We patrol a harbour and the coast beside it, and build our boats in our own yard. Crewed night patrols tie up too many people, so we need an uncrewed diesel patrol boat of the 5.3 m class, run from ashore.

1. Volume is 12 boats a year. This is a middle-priced product: cost counts, but so does every tow home.
2. With hatches shut and antennas up, it fits a boathouse bay 6.5 m long, 2.0 m wide and 3.2 m high.
3. Fuelled and loaded, it weighs at most 1,500 kg. Our four-leg sling has 22 mm shackle pins.
4. It carries 50 kg of changeable equipment, loaded from above.
5. It makes 20 knots loaded, for 100 nautical miles.
6. It draws at most 0.5 m. We work among swimmers and mooring lines, so nothing may turn or snag below the hull.
7. It can go astern, and can steer while lying still.
8. It lives outdoors in salt water and takes 3 g landings in waves. Water shipped aboard leaves within two minutes without power. It floats with any one compartment flooded.
9. It carries radar and a zoom camera that looks all round. The operator must also see the water ahead when the bow rises. It shows the lights required at sea.
10. The engine stops on fire, by hand aboard, and from ashore.
11. Aboard supply is 12 V. Our antennas have the 1 inch, 14-thread marine socket.
12. Weed can be cleared afloat, and the engine comes out without cutting. A 100 kg person can stand at the stern. The boat travels by road, tied down.
13. The yard cuts, forms, welds, machines and paints metal, and does joinery and fitting-out. Regular suppliers cover laminating, castings, forgings, plastics, rubber, springs, gears, electronics, plating and marine equipment.

The designer's answer:

**What the sea and the sling ask**

I plan for 1,350 kg loaded: 1,174 dry, 126 of fuel and 50 of equipment. A 3 g landing on 2 m² of bottom gives 1,350 × 9.81 × 3 / 2 = 20 kPa. In the sling I let two of four lugs carry 1,500 kg at 2 g, or 14.7 kN each. A 22 mm pin in 20 mm plate then bears at 33 MPa.

At 20 knots I take drag as a fifth of the weight: 2.6 kN × 10.3 m/s = 27 kW. At 45 per cent propulsive efficiency that needs 60 kW from the engine. A 110 kW diesel leaves power for waves and for getting on to the plane.

**A hull without a mould**

A laminated hull would suit the shape, but it needs a plug and mould spread over 12 boats a year, and bonded-in metal for engine and drive. Welded aluminium plate needs only cut files and a jig, and the engine beds weld straight in. Keel, bottom and transom are 5 mm; sides and decks are 4 mm. Most plates stay flat; the bow plates are rolled.

The bottom has 17 degrees of deadrise and a flat keel pad for the water intake. The long panels outboard of the stringers are about 420 mm wide: 0.5 × 0.02 × 420² / 5² = 70 MPa at the edges. Welded 5052 yields at roughly 65 to 90 MPa and could give way here, so keel and bottom are 5083, which keeps about 125 MPa beside welds. The other plates are 5052.

**Equipment in the open, air underneath**

A closed hold would need another large hatch. I use an open well with its floor at 606 mm, above the loaded waterline. Two pipes of 100 mm bore drain it through the transom, behind rubber flaps. The space below the floor is sealed, and so is the forepeak.

The 150 litre fuel tank sits under a screwed floor hatch. At full power the engine burns about 30 l/h, so the tank lasts five hours flat out, which is also the time for 100 miles at 20 knots.

**Thrust with nothing below the keel**

A sterndrive is efficient, but it hangs a propeller below the hull. A waterjet costs some efficiency and keeps everything above the keel's underside; its intake rim lies flush with the keel.

Torque is 110 kW at 4,000 rpm, or 263 N m. With 88 kW reaching the water, the 118 mm nozzle gives a jet of 25 m/s and 7 kN of thrust at rest. Pump pressure of 320 kPa on the impeller's 0.026 m² annulus pushes it forward with about 8 kN. Sent up the shaft, that force would load each soft engine mount with 2 kN fore and aft. I therefore put a pair of taper roller bearings in the pump hub. The drive shaft floats in splines at both ends and follows the engine. Its 30.2 mm necks see 55 MPa at 300 N m.

The impeller is investment cast 316, 199 mm across, in a replaceable acetal ring of 200 mm bore. Pump housing and nozzles are investment cast A356, because curved vanes and tapering passages would be slow to machine. The intake duct is sand cast over one core, then milled on its joint faces.

**Steering when the boat lies still**

The jet is deflected 27 degrees each way. Side force is 7 × sin 27° = 3.2 kN, about 62 mm behind the pivot, so it needs 200 N m. A 32/20 hydraulic cylinder at 70 bar pulls 3.4 kN. On the tiller's shortest lever, 130 mm, that gives 440 N m. An electric screw could reach this force, but its motor would sit low in the bilge beside the jet. The hydraulic pump stands on a shelf above it, and lock valves hold the nozzle without current.

For astern I could reverse the gearbox, but the pump would then draw through its nozzle and steer poorly. Instead a split bucket drops behind the steering nozzle and throws the jet forward on both sides. Turning the nozzle feeds one side more, so the boat also steers at rest. The bucket's cylinder moves 135 mm and has a lever of at least 133 mm, giving 450 N m. I estimate the water's moment at 200 N m.

**Eyes above the deck**

A box-tube mast carries the camera turret, and the radar stands on its own pedestal ahead. The radar cover hides about 27 degrees each side of the bow from the zoom camera. A taller turret would block the fixed camera on the hoop behind it. For now I keep both heights and hang a second fixed camera under the front of the radar, which sees down to 11 degrees below level over the bow.

**Power, stop circuit and lines**

One battery starts the engine and two feed the controls. The extinguisher's pressure switch, the hand button, the radio's stop contact and four switches on lids and engine panels are in series with one relay coil. Opening any of them cuts fuel, starter, blowers, hydraulic pumps and throttle.

Mast cables run inside the legs and under the well floor. Fuel hoses leave from the top of the tank. Engine, batteries, hydraulic and bilge pumps, cameras, radar, seals and hoses are bought.

**Building it and reaching it again**

Keel and bottom go into the jig first, then frames, sides, floor and decks. After leak testing and painting come the duct, bay equipment, engine, jet, tank and mast. With the lids and the centre gutter off, the hatch is 738 mm long. The engine, about 600 mm long without its gearbox, drops through it and slides forward.

An inspection tube opens 520 mm above the keel, so an arm can reach into the intake afloat. As the engine can start from ashore, a plunger switch under each hatch lid and behind each engine panel opens the stop circuit and blocks the starter. It opens only after 4 mm of travel, so that a lid working in the waves shouldn't stop the engine; that is to be tested. A screwed grate of four bars holds back driftwood, but thin line can still pass its gaps of just over 40 mm. The front of the engine has two screwed panels; the lower one is reached only from the tank pit.

**Check against the brief**

- Volume: no process needs a hull mould, but 12 boats a year isn't shown until the yard's hours per boat are worked out. Price: not costed; to be done before release.
- Size: met, for a bay of 6.5 × 2.0 × 3.2 m. The boat is 5.39 m long, about 5.5 m with the bucket down, 1.74 m wide and 2.89 m high.
- Mass: estimated at 1,350 kg; to be weighed. The lugs take the sling's pins, but legs at 45 degrees would bend the stern lugs fore and aft. Even at rest, with all four sharing 1,500 kg, that is 3.7 kN × 102 mm / (60 × 20² / 6) = 94 MPa, beyond the yield of welded plate. Sloping inboard at 45 degrees under the 2 g load, they bend them to 14,700 × 102 / (20 × 60² / 6) = 125 MPa. The sling is missed unless a spreader keeps its legs upright both ways. All four lugs must be turned in line with their legs and widened at the foot, worked out with the deck for the 2 g lift.
- Equipment: 50 kg is in the mass sum, and the open well loads from above. At 3 g it presses on one floor panel of 640 × 800 mm with 0.003 MPa: 0.5 × 0.003 × 640² / 4² = 38 MPa, against 65 MPa for welded 5052. Carrying it is met if the load is spread like that. Nothing else would hold it down in a 3 g landing, so four eyes are welded to the floor over the stringers. Each holds the whole 50 kg at 3 g, or 1.5 kN: pulled sideways, the 4 mm floor along its 120 mm foot sees 1,500 × 24 / 2 / (120 × 4² / 6) = 56 MPa, below the 65 MPa of welded 5052. Holding it down is met.
- Speed and range: to be tested. At 60 kW, 100 miles needs about 30 × 60 / 110 × 5 = 82 litres.
- Draught: estimated at 0.39 m; to be tested. Nothing turns or hangs below the keel: met. Freedom from snags is missed for thin line, which the intake can still draw in. Closer bars cost thrust and still pass it; can you accept that?
- Astern and steering at rest: provided; to be tested. I expect about half the thrust astern.
- Landings: by the sum above the bottom welds see 70 MPa, and 5083 keeps about 125 MPa there; to be tested. Engine mounts, tank bearers, mast and radar pedestal are still to be worked out at 3 g. Salt resistance: to be tested, with paint and zinc anodes.
- Draining: about one and a half minutes by estimate; to be tested.
- Flooding: with the engine bay flooded, the space under the well still holds roughly 0.8 m² × 2.6 m = 2.1 m³, against 1.3 m³ of displacement. That volume suffices, but all of it lies ahead of the engine bay, so the stern will sink deep. Trim and stability with each compartment flooded must be worked out before release, then tested; if a case fails, the compartment flooded in it needs buoyancy foam.
- Radar: fitted, but the camera turret shadows it astern. Zoom camera all round: missed over the bow; hoop, whips and light pole also cross its view. Turret, hoop and light pole must rise until it sees over the radar, with height and stability to be worked out; can you accept the thin posts? View ahead with the bow up: to be tested. Sea lights are fitted; their visibility is to be tested.
- Stops: all three are wired; to be tested.
- 12 V supply and antenna thread: met, with 12 V batteries and five bosses for the 1 inch, 14-thread socket.
- Service: engine removal is met, though the lower engine panel is awkward. Clearing weed by hand alone is missed: the forward end of the grate lies about 770 mm from the tube's mouth, beyond most arms. A curved rake must come with each boat; it isn't in the model yet, and is still to be tried through the tube.
- Standing at the stern: met. With 1.5 kN at the edge, the knees see 10 MPa and the platform's skirt about 40 MPa. In mid-panel the 5 mm plate, taken as a 200 mm strip, sees 1,500 × 246 / 4 / (200 × 5² / 6) = 111 MPa, against a yield of at least 130 MPa away from the welds.
- Road travel: the knees have tie-down eyes and the stem has an eye of its own; to be tested on the trailer.
- The coupling guard keeps hands off from above and bears a person's weight. It is a flat 12 mm plate on two sleeves: 1.5 kN in the middle gives 1,500 × 572 / 4 / (80 × 12² / 6) = 112 MPa, against a yield of at least 130 MPa. Sheet of 2 mm would see 36 times as much.

The model that follows doesn't yet have the turned and widened lugs, the raised turret, hoop and light pole, or the weed rake. All three changes must be in it before you build.

design.py (build123d, millimetres) builds the pieces and their assembly, and ends with product, the parts list, where each made piece names the folder of its shop programs. Its other words: bodies: what moves as one, the first standing still; joins: how the copies of a body hold; joints: a tree, each at 0 in the pose drawn; stops: copies that meet at the end of a range; loops: pins that close a linkage; couples: gears, screws, belts and cables; cables: drawn only; order: each copy with the way it comes from, and how far; show: about six seconds of the product at work; yearly: how many are made in a year; spec: the ratings, loads, sizes and flows of such a product; drives: what moves each axis; tools: tool points with their payload; balances: it walks, flies, swims or balances; unit: two parts of one bought reducer or screw. Part 1 of 6:

FILE: design.py
"""Uncrewed surface vessel: welded aluminium planing hull, diesel engine and waterjet.

X runs forward from the inside of the transom, Y to port, Z up from the underside of the keel.
"""

import functools
import math

from build123d import *


BOTTOM_T, SHELL_T, THIN_T = 5, 4, 2
HALF_BEAM, KNUCKLE_Z = 846, 862
BOW_DECK_Z, BOW_DECK_Y = 996, 705
DEADRISE, APEX_Z, KEEL_RISE = 17, -70, 1  # V bottom with a flat keel pad
FOREFOOT_X, FOREFOOT_R, FOREFOOT_SKEW, FOREFOOT_ANGLE = 3650, 2200, 20, 34
FLARE, STRAKE_RISE, STRAKE_X, STRAKE_Z = 12, 4, 3000, 470
BOW_RAKE, BOW_R, BOW_ANGLE, CHEEK_R, CHEEK_ANGLE = 19, 3100, 24, 400, 19
KEEL_BUTT, BOTTOM_BUTT, STRAKE_BUTT, SIDE_BUTT = 1900, 2600, 2700, 1900  # butt welds
CAMBER, CROWN_R = 8, 2000
RAIL_X, RAIL_LENGTH, RAIL_W, RAIL_H = 2300, 1440, 20, 8

SQUEEZED, JOINT_T, FLANGE_GASKET_T = 0.8, 2, 3  # flat rubber is drawn at its full thickness, and sits at this share of it

# ---- Well and coaming
WELL_X, WELL_END, WELL_Y, FLOOR_Z = 1520, 4150, 724, 606
LASHING_X = (3040, 3680)  # over tabs of the stringers
COAMING_Z, COAMING_BEND_X, COAMING_FALL, CAP_W = 1166, 3550, 5, 28
COAMING_R, COAMING_ANGLE, NOSE_R, FOREDECK_ANGLE = 1500, 42, 250, 18

# ---- Framing; the forepeak and the room under the well are sealed buoyancy chambers
FRAME_X, BAY_FRAME_X = (2300, 2860, 3500), (423, 840, 1180)
STRINGER_Y, LAP_Z, SLOT = 400, 380, 4.2
BED_Y, BED_Z, BED_T, BED_FLANGE = 236, 220, 6, 90
SHELF_Z, SHELF_T, SHELF_Y = 338, 8, (335, 780)
POCKET_Y, POCKET_Z, POCKET_R = 200, 438, 40
WAY_Z, LOW_WAY_Z, WAY_D = 585, 450, 20  # cables under the well's floor
LIMBER_D, BED_LIMBER_X = 40, (300, 1000)  # notches that let the bilge water run aft
MAST_BEARER_Y, MAST_BEARER_T, MAST_BEARER_H, MAST_TAB = 585, 6, 100, (1850, 2030)
TAB_L, TAB_PLAY, FRAME_TABS, STRINGER_TABS = 50, 1.5, (80, 240, 500, 650), range(2400, 4100, 160)  # they stand in slots of the floor, are welded from above and ground flush

# ---- Screwed panels: length and width of the opening, screws along each length and along each width
SERVICE_WAY, SERVICE_Z = (960, 190, 10, 1), 755  # over the floor: fuel filter, hoses and the top of the engine
PULLEY_WAY, PULLEY_Z = (300, 380, 4, 3), 370  # under the floor: crank pulley and timing cover, from the pit behind the tank
TANK_WAY, TANK_HATCH_X = (684, 792, 8, 7), 1922  # in the floor: the pit, and the tank's way out
PANEL_RIM, SERVICE_FRAME_T, LANDING_T, LANDING_Y, TANK_HATCH_T = 30, 12, 10, 440, 5
SWITCH_D, SWITCH_L, SWITCH_AT = 12, 20, (756, 608)  # interlocks behind both engine panels, and under each lid

# ---- Scuppers and engine air
SCUPPER_X, SCUPPER_Y, SCUPPER_Z, SCUPPER_D, SCUPPER_WALL, SCUPPER_PLAY = 1590, 654, 250, 108, 4, 0.3  # welded pipes from the well's aft corners to the transom
OUTLET_X = -30  # where scuppers and exhaust end
TRUNK_Y, TRUNK_W, TRUNK_DEPTH, TRUNK_Z, TRUNK_DRAIN_X = 616, 196, 104, (690, 1075), 45  # air enters under the whip plates; spray falls past the opening into a sump
AIR_WAY_W, AIR_WAY_Z = 176, (735, 862)

# ---- Hatch and lids
HATCH_X, HATCH_Y, RIM_Z, RIM_W = (362, 1150), 648, 1068, 25
GUTTER_Y, GUTTER_Z, GUTTER_FLANGE, SEAT_T, GASKET_T, GASKET_W = 30, 1020, 62, 10, 10, 16
LID_X, LID_Y, LID_Z, LID_T, LID_SKIRT = (337, 1175), (10, 673), 1078, 3, 45
HINGE_X, HINGE_Y, HINGE_Z, LID_OPEN = (548, 1052), 715, 1015, 100
BLOCK_W, BLOCK_Y, BLOCK_H, EAR_T, HINGE_BORE = 90, 745, 81, 8, 10.3
STRUT_X, STRUT_FOOT, STRUT_HEAD = 440, (200, 950), (560, 1040)
LATCH_Y, LATCH_Z, LATCH_D, LATCH_THROW, LATCH_TURN, ROLLER_D = 110, 1020, 16, 25, 90, 12
KEEPER_INSET, KEEPER_T = 24, 8  # from the coaming

# ---- Deck fittings and platform
CLEAT_X, CLEAT_Y, LUG_X, LUG_Y, LUG_BASE, LUG_BASE_T, LUG_T, LUG_H, EYE_T = 425, 805, 842, 780, 130, 12, 20, (135, 70), 12
CLEAT_BASE = (170, 60, 8)
BOW_CLEAT_X, BOW_CLEAT_Y, BOW_LUG_X, BOW_LUG_Y, BOW_EYE_Z = 3740, 775, 4080, 740, 640
VENT_X, VENT_Y, VENT_D, VENT_Z, VENT_TOP, VENT_WALL, VENT_CAP_D, VENT_CAP_R = 1430, 148, 100, 925, 1045, 5, 165, 18
FILLER_X, FILLER_Z, FILLER_TOP, FILLER_D = 1281, 925, 1158, 50
PLATFORM_Z, PLATFORM_X, PLATFORM_Y, PLATFORM_R, PLATFORM_SKIRT = 560, -255, 830, 120, 95
KNEE_Y, KNEE_T = (-640, -330, 330, 640), 6
SIDE_LIGHT_X, SIDE_LIGHT_Z, LIGHT_PITCH = 3440, 1075, 70
BILGE_D, OUTLET_D, HOSE_WALL, GROMMET_WALL = 28, 76, 4, 3.5  # hose bores
DRAIN_Z, BILGE_Y, EXHAUST_Y, EXHAUST_Z = 500, 270, -440, 480
BILGE_CREST, EXHAUST_CREST, RISER_Z = 860, 820, 790  # the loaded boat floats at 390 aft

# ---- Waterjet
JET_Z, PUMP_X, PUMP_PLATE_T = 170, 230, 12
BORE_R, RING_R, HOUSING_R, HUB_R, TIP_GAP = 100, 106, 114, 42, 0.5
RING_L, HOUSING_L, HUB_Z, SHOULDER_Z = 95, 190, -100, -118
VANES, VANE_R, VANE_TURN, VANE_T, VANE_EDGE, VANE_END = 6, 100, 50, 6, 2, (-18, -182)  # they meet the swirl at 50 degrees, and let it go straight
PUMP_PCD, PUMP_LUG_T, NOZZLE_PCD, NOZZLE_CLOCK, NOZZLE_LUG_T, CONE_PCD = 264, 20, 244, 22.5, 18, 73
SPIGOT_R, SPIGOT_L = 104, 4
NOZZLE_L, OUTLET_R, STEER_PIVOT, STEER_RIB, RIB_W, STEER_SEAT = 140, 59, 124, 90, 32, 10
STEER_ANGLE, STEER_MOUTH, STEER_L, STEER_R, STEER_WALL, STEER_EAR_T, TILLER_Y, TILLER_T = 27, 20, 105, 78, 7, 12, 152, 12
BUCKET_X, BUCKET_Z, BUCKET_LEAN, BUCKET_ANGLE = -40, 120, 30, 50  # the pivot lies on the line of the water's force
BUCKET_MOUTH, BUCKET_BACK, BUCKET_FLOOR, BUCKET_ROOF, BUCKET_WINDOW = -205, -297, -140, 20, -130  # from the pivot
SCOOP_T, SCOOP_R, SCOOP_RIDGE, SCOOP_KNEE, BUCKET_CHEEK_T, BUCKET_LUG_T, BUCKET_FLOAT = 6, 90, -213, 118, 20, 20, 1
HORN_R, HORN_ANGLE, HORN_Y, BUCKET_RAM_Z = 170, 48, -152, 260
PIVOT_D, PIVOT_L, BUSH_D, BUSH_FLANGE, FLOAT = 12, 12, 16, 1.5, 0.5
JET_PIN_D, JET_BUSH_D, JET_EYE_R, JET_EYE_T, LINK_T, LINK_L = 16, 20, 18, 20, 5, 215
BUCKET_PIN_D, BUCKET_PIN_L, BUCKET_SEAT_D, BUCKET_THREAD, BUCKET_BUSH_D, BUCKET_FLATS = 30, 24, 25, 20, 36, 36
RAM_PCD, RAM_EYE, RAM_NOSE, RAM_FLANGE = 52, 40, 30, 66
BLADES, BLADE_SWEEP, BLADE_Z, IMPELLER_Z, NOSE_D, SPLINE_DEPTH, IMPELLER_THREAD_L = 3, 110, (-8, -82), (-92, 60), 48, 38, 36
IMPELLER_BOSS_Z, RELIEF_D, RELIEF_L = -82, 36.5, 5  # the spline's cutter runs out in the relief
SPLINE_TEETH, SPLINE_MODULE, SPLINE_ANGLE, SPLINE_L, NECK_R, NECK_L = 33, 1, 20, 32, 15.1, 13
SHAFT_D, SHAFT_X, SHAFT_L, PUMP_SHAFT_D, PUMP_THREAD, PUMP_HEXAGON = 40, 261, 498, 25, 20, 24
THRUST_D, THRUST_W, CUP_INSET, CUP_W, CAGE_R, CAGE_ROOM = 62, 42, 5.25, 13, 29.4, 3  # two taper roller bearings 31305 back to back: each cone stands proud of its cup
HUB_PLAY, BOOT_GRIP, BOOT_L, BOOT_WALL = 0.13, 14, 38, 3  # the impeller's spline runs in grease, under a boot
BUMPER_D, BUMPER_T, BUMPER_ROOM = 28, 10, 9  # the shaft floats in its splines between rubber pads, and follows the engine 3 mm each way
DUCT_WALL, DUCT_BEND_X, DUCT_R, DUCT_SLOPE, DUCT_FLARE = 7, 275, 220, 30, 4
RAMP_R, RAMP_START, LIP_R, LIP_PLAN = 250, 460, 8, (220, 112)  # the roof runs out into the bottom, and the cutwater is round
LAND = [(384, 88), (600, 126), (715, 126), (950, 88)]  # the mouth's rim passes through the keel, and lies flush with it
LAND_PLAY = 1  # filled with sealant
GRATE_Y, GRATE_T, GRATE_H, GRATE_END_H, GRATE_SLOT, GRATE_TAB, GRATE_STRAP_W, GRATE_SCREW_Y = (-72, -24, 24, 72), 6, 28, 20, 8, 10, 25, (-48, 0, 48)
DUCT_SCREWS = [(x, side * y) for x, y in ((344, 50), (430, 108), (545, 128), (658, 138), (760, 131), (890, 111), (988, 50)) for side in (1, -1)]
PORT_X, PORT_Z, PORT_TOP, PORT_D, PORT_PCD, PORT_COVER_T = 370, 298, 520, 120, 142, 8  # the inspection port takes an arm, and opens above the sea
CARRIER_X, CARRIER_D, CARRIER_PILOT, CARRIER_PCD, CARRIER_T, CARBON_L = 674, 90, 56, 74, 6, 23  # seat of the shaft seal
ANODE_Y, ANODE_Z, CHEEK_ANODE = 165, 45, (-80, -30)
COUPLING_X, COUPLING_PCD, GUARD_X, GUARD_Z, GUARD_T = 772, 108, (702, 782), 262, 12

# ---- Engine bay and tank
ENGINE_X, CRANK_Z, BELL_PCD = 905, 290, 270
MOUNT_X, MOUNT_Y, MOUNT_PITCH, PAD_T, MOUNT_H, FOOT_T = (940, 1380), 286, 140, 15, 50, 12
MOUNT_LEVEL, MOUNT_STUD, MOUNT_NUT_H, MOUNT_SLOT = 22, 58, 14.8, 19  # the engine is lined up by 7 mm up or down, and 4 sideways
TANK_X, TANK_Y, TANK_Z, TANK_T, TANK_FOOT, BEARER_T = (1700, 2220), 390, (120, 505), 3, 40, 12
TANK_PORT_X, TANK_HOSE_Z, TANK_SCREW_Y = 1820, 560, 200
TANK_PORTS = {"fill": (-350, 36, 38, 48), "vent": (-295, 16, 16, 24), "feed": (-250, 16, 10, 18), "return": (-205, 16, 10, 18)}  # y, thread, and the hose inside and outside
SENDER_AT, SENDER_D, SENDER_PCD, SENDER_ANGLES, SENDER_RING_T, SENDER_L = (1810, 220), 38, 54, (0, 72, 140, 220, 288), 10, 380  # SAE five-hole flange
DECK_PLATE_D, DECK_PLATE_PCD, FITTINGS_AT = 215, 232, (1800, -275)  # one over the sender, and one over the hose ends
BATTERY, BATTERY_AT, STRAP_PITCH, TERMINAL = (330, 173, 220), [(1300, 460), (1300, 670), (1300, -670)], 380, (130, 50)
TRAY_SHEET, TRAY_PLAY, TRAY_RIM_H, LINER_W, LINER_T = 3, 8, 25, 10, 10  # group 31 cases; a foam liner takes up one that is 3 larger or smaller
BATTERY_PAD_T, STRAP_T, ROD_D, ROD_L = 3, 5, 8, 260  # the nuts follow a case that is 6 higher, or any lower
CASE, CASE_AT, CASE_POST, ISOLATOR_H = (420, 320, 150), [(270, 560), (790, 560)], (370, 270), 20
CASE_GLANDS, GLAND_Z, GLAND_D, UPPER_GLAND_Z = range(-152, 153, 38), 75, 20, 108
UPPER_GLANDS = ((-133, -95, -57, 57, 95, 133), (-133, 133))  # of the power case and the control case
COOLER, COOLER_SCREWS, COOLER_DEPTH, COOLER_FLANGE_T = (180, 120, 75), (200, 140), 40, 8  # in the control case's lid
BOARD, BOARD_HOLES, BOARD_AT, STANDOFF_H = (120, 90, 1.6), (110, 80), (85, -45), 12
SENDER_GLAND, RADAR_GLAND_Y, HIGH_WAY_Z = (292, 570), 490, 800
STOP_AT = (55, 915)
SEACOCK_AT, SEACOCK_RAKE, BILGE_PUMP_AT = (770, 175), 45, (320, 182)  # the inlet faces the stream, and takes its ram pressure
SEACOCK_THREAD, SEACOCK_PITCH, SEACOCK_BORE, SEACOCK_GRIP, WATER_HOSE = 47.8, 25.4 / 11, 38, 20, 48  # G1 1/2 pipe thread
STANDPIPE_D, STANDPIPE_L, SEACOCK_L, SEACOCK_BEND, SEACOCK_TAIL = 50, 75, 85, 40, 45
TANK_VENT_AT, TANK_VENT_RISE, PLUG_AT = (TANK_PORTS["vent"][0], 910), 225, (0, 24)
THROTTLE_TRAVEL = 60
# Units on the shelves: x, y, the pitch of their two screws, and how they are turned
SHELF_UNITS = {"muffler": (330, -610, 440, 0), "gooseneck": (190, EXHAUST_Y, 140, 0), "steering pump": (740, -600, 270, 0), "bucket pump": (740, -720, 270, 0), "throttle": (740, -385, 280, 0),
               "extinguisher": (960, -590, 140, 90), "strainer": (1085, -470, 170, 0), "filter": (1420, -490, 120, 0),
               "start isolator": (1050, 460, 100, 90), "control isolator": (1050, 670, 100, 90), "throttle driver": (760, -485, 140, 0)}
DRIVER = (120, 70, 45)
# Units in the two cases: x, y, length, width, height
POWER_UNITS = {"fuse box": (0, 85, 320, 100, 90), "splitter": (-120, -70, 100, 70, 50), "converter": (10, -70, 100, 100, 50), "run relay": (122, -70, 60, 60, 50)}
CONTROL_UNITS = {"computer": (-100, 15, 140, 190, 85), "radio": (90, 75, 140, 80, 85)}
UNIT_EAR = 8

# ---- Mast, turret and radar
BAR_X, BAR_Z, BAR_Y, BAR_W, BAR_H, TUBE_T = 2310, 1370, 400, 100, 60, 4
LEG_TOP, LEG_FOOT, LEG_W, LEG_H, MAST_FOOT_T = (2308, 355), (1930, 545), 80, 50, 12
FOOT_SCREWS = [(-75, 55), (70, 55), (135, 15), (-75, -60)]
TABLE_X, TABLE_Y, TABLE_T, TABLE_R, TABLE_SKIRT, SKIRT_T, WHIP_PLATE_T = (1950, 2480), 140, 8, 60, 50, 3, 6
HOOP_X, HOOP_Y, HOOP_D, HOOP_BEND, HOOP_LEAN, HOOP_Z, HOOP_RUN, HOOP_SHELF_Z = 1990, 108, 22, 35, 28, 1826, 130, 1683
WHIP_TIP, AFT_WHIP, MAST_WHIP, POLE_AT, POLE_TOP, WHIP_PLATE_Z, BOSS_H = 2888, (1643, 609), (2336, 205), (2284, 195), 1825, 1160, 12
TURRET_X, TURRET_D, HOOD_T, TILT_Z, BASE_D, BASE_H, BASE_PCD = 2200, 260, 2, 212, 240, 48, 180
SERVO_L, SERVO_PCD, OUTPUT_PCD, DISC_T, HOOD_Z, HOOD_SCREW_Z = 50, 86, 42, 8, 44, 54
DRUM_D, DRUM_Y, DRUM_T, LENS_D, CHEEK_T, CHEEK_SCREW_X, CAMERA_FEET = 220, 46, 6, 56, 10, 57, 116
SLOT_Y, SLOT_FRONT, SLOT_TOP, SLOT_R, SLOT_DEPTH = 50, (-112, 105), (-32, 105), 12, 70  # the hood's slot
RADAR_X, RADOME_Z, RADOME_H, RADOME_R, RADOME_TAPER, RADOME_T, RADOME_CORNER = 2925, 1405, 276, 350, 7, 2.5, 8
TRAY_H, TRAY_T, TRAY_R, RADAR_SCREWS, PEDESTAL_D, PEDESTAL_CAP_T = 40, 4, 8, (140, 140), 70, 8
BOW_CAMERA_X, BOW_CAMERA_DROP, BOW_CAMERA_W = 260, 66, 60  # it hangs under the front of the radome

UP, DOWN, FORE, AFT, PORT, STARBOARD = (Vector(v) for v in ((0, 0, 1), (0, 0, -1), (1, 0, 0), (-1, 0, 0), (0, 1, 0), (0, -1, 0)))
SIDES = (1, -1)
FAR = 6000
STANDING, HANGING = (Align.CENTER, Align.CENTER, Align.MIN), (Align.CENTER, Align.CENTER, Align.MAX)


# ---------------------------------------------------------------- drawing helpers
def sin(degrees):
    return math.sin(math.radians(degrees))


def cos(degrees):
    return math.cos(math.radians(degrees))


def tan(degrees):
    return math.tan(math.radians(degrees))


def at(x, y, z, way=UP):
    """A place whose Z points the given way; its X lies to port if that is along the boat, and forward if not."""
    way = Vector(way).normalized()
    lead = PORT if abs(way.X) > 0.7 else FORE
    return Plane((x, y, z), x_dir=lead - way * way.dot(lead), z_dir=way).location


def ring(diameter, count, z=0, start=45, way=UP):
    """Places on a pitch circle about Z."""
    return [Rot(0, 0, start + k * 360 / count) * at(diameter / 2, 0, z, way) for k in range(count)]


def grid(length, width, z=0, way=UP):
    """Places at the corners of a rectangle."""
    return [at(a * length / 2, b * width / 2, z, way) for a in SIDES for b in SIDES]


def block(x0, x1, y0, y1, z0, z1):
    (x0, x1), (y0, y1), (z0, z1) = sorted((x0, x1)), sorted((y0, y1)), sorted((z0, z1))
    return Solid.make_box(x1 - x0, y1 - y0, z1 - z0, Plane((x0, y0, z0)))


def outline(*corners):
    """A face on XY through corners (x, y), or (x, y, radius) where they are rounded."""
    face = Face(Wire.make_polygon([c[:2] for c in corners]))
    for x, y, radius in (c for c in corners if len(c) > 2):
        face = face.fillet_2d(radius, [face.vertices().sort_by_distance((x, y, 0))[0]])
    return face if face.normal_at().Z > 0 else -face


def rectangle(x0, x1, y0, y1, radius=0):
    return outline(*((x, y, radius) if radius else (x, y) for x, y in ((x0, y0), (x1, y0), (x1, y1), (x0, y1))))


def mirrored(*corners):
    """The corners of a right half, followed by those of the left."""
    return [*corners, *((-c[0], *c[1:]) for c in corners[::-1] if c[0])]


def course(start, heading, *steps):
    """Edges on XY: a number runs straight on, a pair (degrees, radius) turns left."""
    here, edges = Vector(start), []
    for step in steps:
        way = Vector(cos(heading), sin(heading))
        if isinstance(step, tuple):
            turn, radius = step
            there = here + way.rotate(Axis.Z, turn / 2) * 2 * radius * abs(sin(turn / 2))
            edges.append(Edge.make_tangent_arc(here, way, there))
            heading += turn
        else:
            there = here + way * step
            edges.append(Edge.make_line(here, there))
        here = there
    return edges


def closed(edges, *corners):
    """The face inside a course, shut through further corners."""
    points = [edges[-1] @ 1, *map(Vector, corners), edges[0] @ 0]
    return Face(Wire([*edges, *(Edge.make_line(a, b) for a, b in zip(points, points[1:]))]))


def folded(points, thickness, radius):
    """The section of a sheet that lies to the left of a line of points, with this inside radius at each bend."""
    points = [Vector(p) for p in points]
    ways = [(b - a).normalized() for a, b in zip(points, points[1:])]
    near, far = [], []
    for point, before, after in zip(points, [ways[0], *ways], [*ways, ways[-1]]):
        left = (before + after).rotate(Axis.Z, 90) / (1 + before.dot(after))
        turn = before.cross(after).Z
        radii = [(), ()] if abs(turn) < 1e-9 else [(radius + thickness,), (radius,)][:: 1 if turn > 0 else -1]
        near.append((point.X, point.Y, *radii[0]))
        far.append((point.X + left.X * thickness, point.Y + left.Y * thickness, *radii[1]))
    return outline(*near, *far[::-1])


def across(face, x0, x1):
    """A face drawn as (y, z), run along the boat."""
    return Solid.extrude(Plane.YZ.offset(x0) * face, (x1 - x0, 0, 0))


def athwart(face, y0, y1):
    """A face drawn as (x, z), run across the boat."""
    return Solid.extrude(Plane.XZ.offset(-y0) * face, (0, y1 - y0, 0))


def upright(face, z0, z1):
    """A face drawn as (x, y), run upward."""
    return Solid.extrude(Plane.XY.offset(z0) * face, (0, 0, z1 - z0))


def turned(*corners):
    """A half section drawn as (radius, z), revolved about Z."""
    return Solid.revolve(Plane.XZ * outline(*corners), 360, Axis.Z)


def boss(places, diameter, length):
    """Adds a cylinder that stands on each place."""
    with Locations(*places):
        Cylinder(diameter / 2, length, align=STANDING)


def bore(places, diameter, depth):
    """Sinks a hole under each place."""
    with Locations(*places):
        Cylinder(diameter / 2, depth, align=HANGING, mode=Mode.SUBTRACT)


def cut(*solids):
    add(list(solids), mode=Mode.SUBTRACT)


def plating(faces, thickness):
    """A plate of even thickness, with square edges, on a run of tangent faces."""
    return Solid.extrude(faces[0], faces[0].normal_at() * thickness) if len(faces) == 1 else Solid.thicken(Shell(faces), thickness)


def trimmed(faces, keep, *holes):
    """What lies of the faces inside one solid and outside the others."""
    kept = [part for face in faces for part in (face.intersect(keep) or [])]
    parts = [face for part in kept for face in part.faces()]
    return [face for part in parts for face in (Compound([part]).cut(*holes) if holes else part).faces()]


def flipped(plate):
    """The place that turns a flat plate over on to the starboard side."""
    normal, centre = plate.faces().sort_by(SortBy.AREA)[-1].normal_at(), plate.center()
    other = Vector(1, -1, 1)
    side = Plane(centre, z_dir=normal)
    image = [Vector(*(a * b for a, b in zip(v, other))) for v in (centre, side.x_dir, -normal)]
    return Plane(image[0], x_dir=image[1], z_dir=image[2]).location * side.location.inverse()


def both(plate, place=Location()):
    """A flat plate on the port side, and its twin to starboard."""
    return [place * plate, flipped(place * plate) * place * plate]


def pan(length, width, height, thickness):
    """A folded pan standing on z = 0, its corners drawn together for welding."""
    bend = 2 * thickness
    with BuildPart() as part:
        for size, span, run in ((width, length, across), (length, width, athwart)):
            add(run(folded([(-size / 2, height), (-size / 2, 0), (size / 2, 0), (size / 2, height)], thickness, thickness), bend - span / 2, span / 2 - bend))
            for side in SIDES:
                add(run(rectangle(side * (size / 2 - thickness), side * size / 2, bend + thickness, height), thickness + 0.2 - span / 2, span / 2 - thickness - 0.2))
    return part.part


def spline(play=0.0):
    """Involute spline of the drive shaft; play widens it for a hub."""
    pitch, pressure = SPLINE_MODULE * SPLINE_TEETH / 2, math.radians(SPLINE_ANGLE)
    flank = []
    for radius in (pitch - (1 if play else 1.25) * SPLINE_MODULE, pitch, pitch + SPLINE_MODULE + play):
        slope = math.acos(min(pitch * math.cos(pressure) / radius, 1))
        half = math.pi / 2 / SPLINE_TEETH + math.tan(pressure) - pressure - math.tan(slope) + slope + play / radius
        flank.append((radius + (play if radius < pitch else 0), math.degrees(half)))
    tooth = [(r, -a) for r, a in flank] + flank[::-1]
    return [(r * cos(a + k * 360 / SPLINE_TEETH), r * sin(a + k * 360 / SPLINE_TEETH)) for k in range(SPLINE_TEETH) for r, a in tooth]


# ---------------------------------------------------------------- hull lines
CROWN_Y = CROWN_R * sin(CAMBER)
DECK_FLAT = (HALF_BEAM - CROWN_Y) / cos(CAMBER)
SHOULDER = Vector(0, BOW_DECK_Z - KNUCKLE_Z, HALF_BEAM - BOW_DECK_Y).normalized()
FOREDECK_X = COAMING_BEND_X + COAMING_R * sin(FOREDECK_ANGLE)
WELL_FACE = WELL_X + SHELL_T
UNDER_FLOOR = FLOOR_Z - SHELL_T


def rolled_room(origin, along, inward, skew, *steps):
    """All that lies inside a plane which curls inward from origin on, about a line that is skewed in it."""
    inward = inward.normalized()
    along = along.normalized().rotate(Axis((0, 0, 0), inward), skew)
    plane = Plane(origin, x_dir=along, z_dir=along.cross(inward))
    face = closed(course((-FAR, 0), 0, FAR, *steps), (FAR, FAR), (-FAR, FAR))
    return Solid.extrude(plane.offset(-FAR) * face, plane.z_dir * 2 * FAR)


@functools.cache
def half_mould():
    """The port half of the room inside the plating."""
    along = Vector(1, 0, tan(KEEL_RISE))
    bottom = rolled_room((FOREFOOT_X, 0, APEX_Z + FOREFOOT_X * tan(KEEL_RISE)), along, along.cross(Vector(0, 1, tan(DEADRISE))), FOREFOOT_SKEW, (FOREFOOT_ANGLE, FOREFOOT_R), 1500)
    along = Vector(1, 0, tan(STRAKE_RISE))
    strake = rolled_room((STRAKE_X, HALF_BEAM, STRAKE_Z), along, along.cross(Vector(0, tan(FLARE), 1)), -BOW_RAKE, (BOW_ANGLE, BOW_R), (CHEEK_ANGLE, CHEEK_R), 2000)
    section = outline((0, BOTTOM_T), (HALF_BEAM, BOTTOM_T), (HALF_BEAM, KNUCKLE_Z), (BOW_DECK_Y, BOW_DECK_Z), (0, BOW_DECK_Z))
    return (across(section, 0, FAR) & bottom & strake).solid()


@functools.cache
def mould():
    return half_mould().fuse(half_mould().mirror(Plane.XZ)).clean().solid()


def between(x0, x1):
    return block(x0, x1, -FAR, FAR, -FAR, FAR)


def lines(solid, x0, x1, low, high):
    """The faces of a mould between two stations that look to port or level, their normals' Z between low and high."""
    faces = [f for f in solid.faces() if low < f.normal_at().Z < high and f.normal_at().Y > -0.01 and f.normal_at().X > -0.9]
    return trimmed(faces, between(x0, x1))


def station(x):
    """The hull's section at x, drawn as (y, z)."""
    return Plane.YZ.offset(x).to_local_coords(trimmed([Plane.YZ.offset(x) * rectangle(-FAR, FAR, -FAR, FAR)], mould())[0])


def buttock(y):
    """The hull's section at y, drawn as (x, z)."""
    return Plane.XZ.offset(-y).to_local_coords(trimmed([Plane.XZ.offset(-y) * rectangle(-FAR, FAR, -FAR, FAR)], half_mould())[0])


def camber(drop=0):
    """The underside of the aft deck, drawn as (y, z)."""
    return course((-HALF_BEAM, KNUCKLE_Z - drop), CAMBER, DECK_FLAT, (-2 * CAMBER, CROWN_R), DECK_FLAT)


def under_deck(drop=0):
    return closed(camber(drop), (HALF_BEAM, -FAR), (-HALF_BEAM, -FAR))


def deck_faces(x0, x1):
    faces = [Face.extrude(Plane.YZ.offset(x0) * edge, (x1 - x0, 0, 0)) for edge in camber()]
    return [f if f.normal_at().Z > 0 else -f for f in faces]


def on_deck(x, y):
    """A place on the sloping side of the aft deck."""
    normal = Vector(0, math.copysign(sin(CAMBER), y), cos(CAMBER))
    return at(*(Vector(x, y, KNUCKLE_Z + (HALF_BEAM - abs(y)) * tan(CAMBER)) + normal * SHELL_T), normal)


def on_shoulder(x, y):
    normal = Vector(0, math.copysign(SHOULDER.Y, y), SHOULDER.Z)
    return at(*(Vector(x, y, KNUCKLE_Z + (HALF_BEAM - abs(y)) * SHOULDER.Y / SHOULDER.Z) + normal * SHELL_T), normal)


def coaming(inset=0, x=WELL_FACE):
    """The outside of the well in plan, from x on the port side round the nose and back."""
    flat = (WELL_Y - COAMING_R * (1 - cos(COAMING_ANGLE)) - NOSE_R * cos(COAMING_ANGLE)) / sin(COAMING_ANGLE)
    half = [COAMING_BEND_X - x, (-COAMING_ANGLE, COAMING_R - inset), flat]
    return course((x, WELL_Y - inset), 0, *half, (2 * COAMING_ANGLE - 180, NOSE_R - inset), *half[::-1])


def well_room(inset=0, x=WELL_FACE):
    return upright(closed(coaming(inset, x)), 0, FAR)


def coaming_faces(keep):
    """The well's outer wall up to its falling top edge, looking inward."""
    top = athwart(outline((0, 0), (FAR, 0), (FAR, COAMING_Z - (FAR - COAMING_BEND_X) * tan(COAMING_FALL)), (COAMING_BEND_X, COAMING_Z), (0, COAMING_Z)), -FAR, FAR)
    walls = trimmed([Face.extrude(edge, (0, 0, FAR)) for edge in coaming()], (top & keep).solid())
    return [f if f.normal_at().dot(Vector(RADAR_X, 0, 0) - f.center()) > 0 else -f for f in walls]


# ---------------------------------------------------------------- places that several pieces share
JET = at(PUMP_X, 0, JET_Z, FORE)  # Z forward along the shaft, from the pump's front face
NOZZLE = JET * Pos(0, 0, -HOUSING_L)
PLATE_FACE, JOINT_GAP = PUMP_X + PUMP_PLATE_T, SQUEEZED * JOINT_T
DUCT_FACE = PLATE_FACE + SQUEEZED * FLANGE_GASKET_T
STEER_X = PUMP_X - HOUSING_L - STEER_PIVOT
BUCKET = at(BUCKET_X, 0, BUCKET_Z) * Rot(0, BUCKET_LEAN + BUCKET_ANGLE, 0)  # raised
BUCKET_Y = POCKET_Y + BUCKET_FLOAT + BUSH_FLANGE
BUCKET_PIVOTS = [at(BUCKET_X, side * POCKET_Y, BUCKET_Z, PORT * side) for side in SIDES]
EYE_W = JET_EYE_T + 2 * BUSH_FLANGE  # over the bushes
LINK_GAP = EYE_W + 2 * FLOAT
TILLER = Vector(STEER_X, TILLER_Y, JET_Z)
HORN_DOWN, HORN = (Vector(BUCKET_X - HORN_R * cos(angle), HORN_Y, BUCKET_Z + HORN_R * sin(angle)) for angle in (HORN_ANGLE, HORN_ANGLE + BUCKET_ANGLE))
BUCKET_EYE_DOWN, BUCKET_EYE = (Vector(pin.X + math.sqrt(LINK_L**2 - (pin.Z - BUCKET_RAM_Z) ** 2), HORN_Y, BUCKET_RAM_Z) for pin in (HORN_DOWN, HORN))
BUCKET_STROKE, STEER_STROKE = int(BUCKET_EYE.X - BUCKET_EYE_DOWN.X), int(TILLER_Y * sin(STEER_ANGLE)) - 1
LINK_ENDS = [(TILLER, UP), (HORN, PORT)]  # the eye that each link takes, and the way of its pins
RAM_EYES = [TILLER + FORE * LINK_L, BUCKET_EYE]
RAM_SEATS = [Plane((PLATE_FACE, eye.Y, eye.Z), x_dir=way, z_dir=FORE).location for eye, (_, way) in zip(RAM_EYES, LINK_ENDS)]
RAMS = [seat * Pos(0, 0, JOINT_GAP) for seat in RAM_SEATS]
BULKHEAD_GLANDS = [SENDER_GLAND, (RADAR_GLAND_Y, WAY_Z), *((side * LEG_FOOT[1], WAY_Z) for side in SIDES)]
STRUT_PIVOTS = [at(STRUT_X, side * y, z, FORE) for y, z in (STRUT_FOOT, STRUT_HEAD) for side in SIDES]
PLATE_ANODES = [at(PUMP_X, side * ANODE_Y, ANODE_Z, AFT) for side in SIDES]
CARRIER_SEAT, PORT_FACE = at(CARRIER_X, 0, JET_Z, FORE), at(PORT_X, 0, PORT_Z)
CARRIER, PORT_FOOT, PORT_HEAD = CARRIER_SEAT * Pos(0, 0, JOINT_GAP), PORT_FACE * Pos(0, 0, JOINT_GAP), at(PORT_X, 0, PORT_TOP)
MOUNTS = [(x, side * MOUNT_Y) for x in MOUNT_X for side in SIDES]
GUARD_SCREWS = [(sum(GUARD_X) / 2, side * MOUNT_Y) for side in SIDES]
GUTTER_SCREW_X = (HATCH_X[0] + 24, HATCH_X[1] - 24)
SCUPPERS, BILGE_STUBS = [(side * SCUPPER_Y, SCUPPER_Z) for side in SIDES], [(side * BILGE_Y, DRAIN_Z) for side in SIDES]
INLET = Pos(*SEACOCK_AT, BOTTOM_T) * Rot(0, -SEACOCK_RAKE, 0)
GRATE_X = (LAND[0][0] - LAND_PLAY - GRATE_STRAP_W / 2, LAND[-1][0] + LAND_PLAY + GRATE_STRAP_W / 2)  # the middles of its straps
GRATE_SCREWS = [(x, y) for x in GRATE_X for y in GRATE_SCREW_Y]
LANDING = Pos(TANK_HATCH_X, 0, UNDER_FLOOR)
HATCH_TOP = UNDER_FLOOR + JOINT_GAP + TANK_HATCH_T
TANK_SCREWS = [(x, side * TANK_SCREW_Y) for x in (TANK_X[0] - TANK_FOOT + 14, TANK_X[1] + TANK_FOOT - 14) for side in SIDES]
SENDER, DECK_PLATES = Pos(*SENDER_AT, TANK_Z[1] + SENDER_RING_T), [Pos(*centre, HATCH_TOP) for centre in (SENDER_AT, FITTINGS_AT)]
ON_TANK = {name: Pos(TANK_PORT_X, port[0], TANK_Z[1] + SENDER_RING_T) for name, port in TANK_PORTS.items()}
SERVICE, PULLEY = (at(WELL_FACE, 0, z, FORE) for z in (SERVICE_Z, PULLEY_Z))
# Interlock switches: upper panel, lower panel, port lid, starboard lid
SWITCHES = [SERVICE * Pos(0, (SERVICE_WAY[1] + PANEL_RIM) / 2, 0), PULLEY * Pos(0, (PULLEY_WAY[1] + PANEL_RIM) / 2, 0),
            *(Pos(SWITCH_AT[0], side * SWITCH_AT[1], LID_Z - LID_T - SERVICE_FRAME_T - JOINT_GAP) for side in SIDES)]
BATTERY_RODS = [(x + end * STRAP_PITCH / 2, y) for x, y in BATTERY_AT for end in SIDES]
UNIT_SCREWS = [(x + end * pitch / 2 * cos(turn), y + end * pitch / 2 * sin(turn)) for x, y, pitch, turn in SHELF_UNITS.values() for end in SIDES]
ON_SHELF = {name: Pos(x, y, SHELF_Z) * Rot(0, 0, turn) for name, (x, y, _, turn) in SHELF_UNITS.items()}
ISOLATORS = [Pos(x, y, SHELF_Z) * corner for x, y in CASE_AT for corner in grid(*CASE_POST)]
CASES = [Pos(x, y, SHELF_Z + ISOLATOR_H) for x, y in CASE_AT]
MAST_FOOT_Z = FLOOR_Z + PAD_T + JOINT_GAP + MAST_FOOT_T
TABLE_Z = BAR_Z + TABLE_T
TURRET = Pos(TURRET_X, 0, TABLE_Z)
DISC_Z = DISC_T + SERVO_L  # underside of the turntable, above the turret's foot
TILT = TURRET * at(0, 0, TILT_Z, STARBOARD)  # Z along the tilt axis, X along the line of sight
HOOP_SCREWS = [(HOOP_X + dx, side * 85) for dx in (-12, 45) for side in SIDES]
HORN_X, STUD_D, STUD_L, HORN_STUD_L = HOOP_X + 12, 12, 18, 25
HOOP_WAY, PAN_WAY_X, TURRET_WAY_Z = (HOOP_X + 78, 100), -60, 84  # cable holes
TRAY_Z = RADOME_Z + TRAY_H
BOW_CAMERA, BOW_LENS_Z = at(RADAR_X + BOW_CAMERA_X, 0, TRAY_Z - TRAY_T, DOWN), TRAY_Z - TRAY_T - BOW_CAMERA_DROP


# ---------------------------------------------------------------- shell plating
def about_keel(*corners):
    """A face on XY from the corners of its port half, aft to fore."""
    return outline(*corners, *((c[0], -c[1], *c[2:]) for c in corners[::-1] if c[1]))


@functools.cache
def make_keel_aft():
    reach, half = GRATE_STRAP_W / 2 + LAND_PLAY, LAND[0][1] + LAND_PLAY
    with BuildPart() as part:
        add(plating(lines(mould(), 0, KEEL_BUTT, -2, -0.999), BOTTOM_T))
        cut(upright(about_keel((GRATE_X[0] - reach, half, 4), *((x, y + LAND_PLAY) for x, y in LAND), (GRATE_X[1] + reach, half, 4)), 0, BOTTOM_T))
        with BuildSketch(Pos(*SEACOCK_AT)):
            Ellipse(SEACOCK_BORE / 2 / cos(SEACOCK_RAKE), SEACOCK_BORE / 2)
        extrude(amount=BOTTOM_T, mode=Mode.SUBTRACT)
        with Locations(*[at(x, y, 0, DOWN) for x, y in DUCT_SCREWS]):
            CounterSinkHole(5.5 / 2, 11.2 / 2, BOTTOM_T, 90)
    return part.part


def make_keel_fore():
    with BuildPart() as part:
        add(plating(lines(mould(), KEEL_BUTT, FAR, -2, -0.999), BOTTOM_T))
    return part.part


@functools.cache
def make_bottom_aft():
    with BuildPart() as part:
        add(plating(lines(half_mould(), 0, BOTTOM_BUTT, -0.999, -0.6), BOTTOM_T))
    return part.part


@functools.cache
def make_port_forefoot():
    with BuildPart() as part:
        add(plating(lines(half_mould(), BOTTOM_BUTT, FAR, -0.999, -0.6), BOTTOM_T))
    return part.part


def make_starboard_forefoot():
    return mirror(make_port_forefoot(), Plane.XZ)


def make_strake_aft():
    with BuildPart() as part:
        add(plating(lines(half_mould(), 0, STRAKE_BUTT, -0.6, -0.05), SHELL_T))
    return part.part


@functools.cache
def make_port_bow_plate():
    with BuildPart() as part:
        add(plating(lines(half_mould(), STRAKE_BUTT, FAR, -0.6, -0.05), SHELL_T))
    return part.part


def make_starboard_bow_plate():
    return mirror(make_port_bow_plate(), Plane.XZ)


def make_side_aft():
    with BuildPart() as part:
        add(plating(lines(half_mould(), 0, SIDE_BUTT, -0.05, 0.05), SHELL_T))
    return part.part


def make_side_fore():
    with BuildPart() as part:
        add(plating(lines(half_mould(), SIDE_BUTT, FAR, -0.05, 0.05), SHELL_T))
    return part.part


def make_shoulder():
    with BuildPart() as part:
        add(plating(trimmed(lines(half_mould(), WELL_X, FAR, 0.5, 0.9), between(0, FAR), well_room(x=0)), SHELL_T))
    return part.part


def make_rubbing_strake():
    with BuildPart() as part:
        Box(RAIL_LENGTH, RAIL_W, RAIL_H, align=(Align.MIN, Align.CENTER, Align.CENTER))
    return part.part


def make_transom():
    section = (across(station(1), 0, 1) & across(under_deck(), 0, 1)).faces().sort_by(Axis.X)[0]
    edge = Face(Plane.YZ.to_local_coords(section).outer_wire().offset_2d(SHELL_T, Kind.INTERSECTION))
    with BuildPart() as part:
        add(across(edge, -BOTTOM_T, 0))
        cut(across(rectangle(-POCKET_Y, POCKET_Y, -50, POCKET_Z, POCKET_R), -BOTTOM_T, 0))
        bore([at(0, y, z, FORE) for y, z in SCUPPERS], SCUPPER_D + SCUPPER_PLAY, BOTTOM_T)
        bore([at(0, y, z, FORE) for y, z in BILGE_STUBS], BILGE_D + 0.4, BOTTOM_T)
        bore([at(0, EXHAUST_Y, EXHAUST_Z, FORE)], OUTLET_D + 0.4, BOTTOM_T)
    return part.part


def make_stern_deck():
    with BuildPart() as part:
        add(plating(deck_faces(0, HATCH_X[0]), SHELL_T))
    return part.part


def make_aft_deck():
    openings = [block(0, HATCH_X[1], -HATCH_Y, HATCH_Y, 0, FAR)]
    for x, y, diameter in ((VENT_X, VENT_Y, VENT_D + 0.5), (VENT_X, -VENT_Y, VENT_D + 0.5), (FILLER_X, 0, FILLER_D + 0.2)):
        openings.append(Solid.make_cylinder(diameter / 2, FAR, Plane((x, y, 0))))
    with BuildPart() as part:
        add(plating(trimmed(deck_faces(HATCH_X[0], WELL_X), between(0, FAR), *openings), SHELL_T))
    return part.part


def make_bow_deck():
    with BuildPart() as part:
        add(plating(lines(mould(), COAMING_BEND_X, FAR, 0.999, 2), SHELL_T))
        cut((well_room() & between(0, FOREDECK_X)).solid())
    return part.part


# ---------------------------------------------------------------- framing
def limber(x, y):
    """A place on the bottom plating, looking to port."""
    return at(x, y, APEX_Z + x * tan(KEEL_RISE) + y * tan(DEADRISE), PORT)


def make_engine_bulkhead():
    hoses = [([(y, TANK_HOSE_Z)], hose + 2 * GROMMET_WALL) for y, _, _, hose in TANK_PORTS.values()]
    with BuildPart() as part:
        add(across(station(WELL_FACE), WELL_X, WELL_FACE))
        add(block(WELL_X, WELL_FACE, -WELL_Y, WELL_Y, KNUCKLE_Z, COAMING_Z))
        cut(*(place * upright(panel_edge(way, 0), -SHELL_T, 0) for place, way in ((SERVICE, SERVICE_WAY), (PULLEY, PULLEY_WAY))))
        cut(*(across(rectangle(side * TRUNK_Y - AIR_WAY_W / 2, side * TRUNK_Y + AIR_WAY_W / 2, *AIR_WAY_Z, 15), WELL_X, WELL_FACE) for side in SIDES))
        for holes, diameter in (([*BULKHEAD_GLANDS, STOP_AT, TANK_VENT_AT, PLUG_AT], GLAND_D), *hoses, (SCUPPERS, SCUPPER_D + SCUPPER_PLAY)):
            bore([at(WELL_FACE, y, z, FORE) for y, z in holes], diameter, SHELL_T)
        bore(SWITCHES[:2], SWITCH_D, SHELL_T)
    return part.part


def panel_edge(way, outset):
    half, height = way[0] / 2 + outset, way[1] / 2 + outset
    return rectangle(-half, half, -height, height, 15 + outset / 3)


def panel_screws(way, z):
    length, width, along, beside = way
    row = [(length * (k / (along - 1) - 0.5), (width + PANEL_RIM) / 2) for k in range(along)]
    end = [((length + PANEL_RIM) / 2, width * ((k + 1) / (beside + 1) - 0.5)) for k in range(beside)]
    return [Pos(side * x, side * y, z) for side in SIDES for x, y in row + end]


def make_panel_plate(way, thickness, hole, opening=True, switch=0):
    """Frame, gasket and panel share this outline."""
    with BuildPart() as part:
        add(upright(panel_edge(way, PANEL_RIM), 0, thickness))
        if opening:
            cut(upright(panel_edge(way, 0), 0, thickness))
        bore(panel_screws(way, thickness), hole, thickness)
        if switch:
            bore([at(0, (way[1] + PANEL_RIM) / 2, thickness)], switch, thickness)
    return part.part


def make_hatch_landing():
    """Lies on the stringers between bulkhead and aft frame; the floor is welded to it all round the hatch."""
    with BuildPart() as part:
        add(upright(rectangle(WELL_FACE - TANK_HATCH_X, FRAME_X[0] - TANK_HATCH_X, -LANDING_Y, LANDING_Y), -LANDING_T, 0))
        cut(upright(panel_edge(TANK_WAY, 0), -LANDING_T, 0))
        bore(panel_screws(TANK_WAY, 0), 5, LANDING_T)
    return part.part


def make_tank_hatch():
    plates = [Pos(x - TANK_HATCH_X, y, TANK_HATCH_T) for x, y in (SENDER_AT, FITTINGS_AT)]
    with BuildPart() as part:
        add(upright(panel_edge(TANK_WAY, PANEL_RIM), 0, TANK_HATCH_T))
        bore(plates, DECK_PLATE_D, TANK_HATCH_T)
        bore([plate * place for plate in plates for place in ring(DECK_PLATE_PCD, 6, start=0)], 4, TANK_HATCH_T)
        with Locations(*panel_screws(TANK_WAY, TANK_HATCH_T)):
            CounterSinkHole(5.5 / 2, 11.2 / 2, TANK_HATCH_T, 90)
    return part.part


def frame_tabs(x, play=0):
    """The aft frame has none where the hatch's landing is welded to it."""
    stations = [side * y for y in FRAME_TABS for side in SIDES if x > FRAME_X[0] or y > LANDING_Y]
    return [block(x - play, x + SHELL_T + play, y - TAB_L / 2 - play, y + TAB_L / 2 + play, UNDER_FLOOR, FLOOR_Z) for y in stations]


def stringer_tabs(side, play=0):
    return [block(x - TAB_L / 2 - play, x + TAB_L / 2 + play, side * (STRINGER_Y - play), side * (STRINGER_Y + SHELL_T + play), UNDER_FLOOR, FLOOR_Z) for x in STRINGER_TABS]


def make_bow_bulkhead():
    with BuildPart() as part:
        add(across(station(WELL_END + SHELL_T), WELL_END, WELL_END + SHELL_T))
    return part.part


def make_frame(x):
    with BuildPart() as part:
        add(across(station(x + SHELL_T), x, x + SHELL_T))
        cut(block(x, x + SHELL_T, -WELL_Y, WELL_Y, UNDER_FLOOR, FAR))
        add(frame_tabs(x))
        for side in SIDES:
            middle = side * (STRINGER_Y + SHELL_T / 2)
            cut(block(x, x + SHELL_T, middle - SLOT / 2, middle + SLOT / 2, LAP_Z, FAR))
        bore([at(x + SHELL_T, RADAR_GLAND_Y if x == FRAME_X[0] else 0, LOW_WAY_Z, FORE)], WAY_D, SHELL_T)
        bore([at(x + SHELL_T, 0, BOTTOM_T, FORE)], LIMBER_D, SHELL_T)
        bore([at(x + SHELL_T, y, 340, FORE) for y in (-190, 190)], 240, SHELL_T)
    return part.part


@functools.cache
def make_stringer():
    outside = STRINGER_Y + SHELL_T
    stations = (*FRAME_X, WELL_END)
    with BuildPart() as part:
        add(athwart(buttock(outside), STRINGER_Y, outside))
        add(block(WELL_FACE, WELL_END, 0, FAR, 0, UNDER_FLOOR), mode=Mode.INTERSECT)
        add(stringer_tabs(1))
        cut(block(0, FRAME_X[0], 0, FAR, UNDER_FLOOR - LANDING_T, FAR))
        cut(*(block(x + (SHELL_T - SLOT) / 2, x + (SHELL_T + SLOT) / 2, 0, FAR, 0, LAP_Z) for x in FRAME_X))
        bore([at((a + b) / 2, outside, 360, PORT) for a, b in zip(stations, stations[1:])], 220, SHELL_T)
        bore([limber(x + LIMBER_D, outside) for x in (WELL_X, *FRAME_X)], LIMBER_D, SHELL_T)
    return part.part


def make_mast_bearer():
    """Its tab is welded into a slot of the floor, under the mast's pad."""
    with BuildPart() as part:
        add(block(WELL_FACE, FRAME_X[0], -MAST_BEARER_T / 2, MAST_BEARER_T / 2, UNDER_FLOOR - MAST_BEARER_H, UNDER_FLOOR))
        add(block(*MAST_TAB, -MAST_BEARER_T / 2, MAST_BEARER_T / 2, UNDER_FLOOR, FLOOR_Z))
    return part.part

def make_bay_frame(x):
    web, flange, shelf = BED_Y + BED_T, BED_Z - BED_T, SHELF_Z - SHELF_T
    shape = outline((web + 25, 0), (FAR, 0), (FAR, FAR), (HATCH_Y + 4, FAR), (HATCH_Y + 4, KNUCKLE_Z - 10), (SHELF_Y[1] + 6, KNUCKLE_Z - 22, 40), (SHELF_Y[1] + 6, shelf),
                    (SHELF_Y[0], shelf), (SHELF_Y[0], flange), (web + 15, flange), (web, flange - 15), (web, 60), (web + 25, 45))
    with BuildPart() as part:
        add(across(station(x + SHELL_T), x, x + SHELL_T))
        add(across(under_deck(), x, x + SHELL_T), mode=Mode.INTERSECT)
        add(across(shape, x, x + SHELL_T), mode=Mode.INTERSECT)
        bore([at(x + SHELL_T, 470, 205, FORE)], 130, SHELL_T)
        bore([at(x + SHELL_T, *SCUPPERS[0], FORE)], SCUPPER_D + SCUPPER_PLAY, SHELL_T)
    return part.part


@functools.cache
def make_port_engine_bed():
    with BuildPart() as part:
        add(across(folded([(BED_Y + BED_FLANGE, BED_Z), (BED_Y, BED_Z), (BED_Y, 0)], BED_T, 8), 0, WELL_X))
        add(athwart(buttock(BED_Y + BED_T), 0, FAR), mode=Mode.INTERSECT)
        bore([limber(x, BED_Y + BED_T) for x in BED_LIMBER_X], LIMBER_D, BED_T)
        bore([at(*GUARD_SCREWS[0], BED_Z)], 6, BED_T)
        bore([at(x + end * MOUNT_PITCH / 2, MOUNT_Y, BED_Z) for x in MOUNT_X for end in SIDES], 12, BED_T)
    return part.part


def make_starboard_engine_bed():
    return mirror(make_port_engine_bed(), Plane.XZ)


def make_mount_pad():
    with BuildPart() as part:
        add(upright(rectangle(-95, 95, -30, 30, 8), 0, PAD_T))
        bore([at(end * MOUNT_PITCH / 2, 0, PAD_T) for end in SIDES], 10, PAD_T)
    return part.part


def make_shelf(side):
    holes = [*UNIT_SCREWS, *((p.position.X, p.position.Y) for p in ISOLATORS)]
    with BuildPart() as part:
        add(block(0, WELL_X, side * SHELF_Y[0], side * SHELF_Y[1], SHELF_Z - SHELF_T, SHELF_Z))
        bore([at(x, y, SHELF_Z) for x, y in holes if y * side > 0], 6, SHELF_T)
        bore([at(x, y, SHELF_Z) for x, y in BATTERY_RODS if y * side > 0], ROD_D, SHELF_T)
    return part.part


def make_pump_pocket():
    with BuildPart() as part:
        add(across(folded([(-POCKET_Y, BOTTOM_T), (-POCKET_Y, POCKET_Z), (POCKET_Y, POCKET_Z), (POCKET_Y, BOTTOM_T)], BOTTOM_T, POCKET_R), 0, PUMP_X))
    return part.part


def make_pump_plate():
    edge, top = POCKET_Y + 15, POCKET_Z + 15
    with BuildPart() as part:
        add(across(outline(*mirrored((edge, BOTTOM_T), (edge, top, 20))), PUMP_X, PLATE_FACE))
        inside = JET * Pos(0, 0, PUMP_PLATE_T)
        bore([inside], 2 * RING_R + 0.6, PUMP_PLATE_T)
        bore([inside * place for place in ring(PUMP_PCD, 4)], 11, PUMP_PLATE_T)
        bore(RAM_SEATS, RAM_NOSE + 0.5, PUMP_PLATE_T)
        bore(PLATE_ANODES, 6, PUMP_PLATE_T)
        bore([seat * place for seat in RAM_SEATS for place in ring(RAM_PCD, 4)], 6, PUMP_PLATE_T)
    return part.part


def make_bucket_lug():
    """Lies inside the pocket's wall, welded all round; origin on the bucket's pivot."""
    with BuildPart() as part:
        add(athwart(outline((-32, -32, 30), (30, -40), (170, -40, 15), (170, 70, 15), (50, 70), (-32, 32, 30)), -BUCKET_LUG_T / 2, BUCKET_LUG_T / 2))
        bore([at(0, BUCKET_LUG_T / 2, 0, PORT)], BUCKET_SEAT_D, BUCKET_LUG_T)
    return part.part


def make_grate_bar():
    """Its ends lie in slots of the duct; their tabs are welded into the straps from below, and ground flush."""
    aft, fore = GRATE_X[0] - 9, GRATE_X[1] + 9
    heel, toe = GRATE_X[0] + GRATE_STRAP_W / 2, GRATE_X[1] - GRATE_STRAP_W / 2
    with BuildPart() as part:
        add(athwart(outline((aft, BOTTOM_T), (heel, BOTTOM_T), (heel, 0), (toe, 0), (toe, BOTTOM_T), (fore, BOTTOM_T), (fore, GRATE_END_H), (fore - 170, GRATE_END_H, 30), (fore - 220, GRATE_H, 30),
                            (aft + 130, GRATE_H, 30), (aft + 85, GRATE_END_H, 30), (aft, GRATE_END_H)), -GRATE_T / 2, GRATE_T / 2))
        add([block(x - GRATE_TAB / 2, x + GRATE_TAB / 2, -GRATE_T / 2, GRATE_T / 2, 0, BOTTOM_T) for x in GRATE_X])
    return part.part


def make_grate_strap():
    """Lies in the keel's opening, and is screwed up to the duct."""
    with BuildPart() as part:
        add(upright(rectangle(-GRATE_STRAP_W / 2, GRATE_STRAP_W / 2, -LAND[0][1], LAND[0][1], 4), 0, BOTTOM_T))
        with BuildSketch():
            with Locations(*[(0, y) for y in GRATE_Y]):
                Rectangle(GRATE_TAB + TAB_PLAY, GRATE_T + TAB_PLAY)
        extrude(amount=BOTTOM_T, mode=Mode.SUBTRACT)
        with Locations(*[at(0, y, 0, DOWN) for y in GRATE_SCREW_Y]):
            CounterSinkHole(5.5 / 2, 11.2 / 2, BOTTOM_T, 90)
    return part.part


# ---------------------------------------------------------------- well
SCUPPER_L, RISER_L = SCUPPER_X - OUTLET_X, FLOOR_Z - SCUPPER_Z
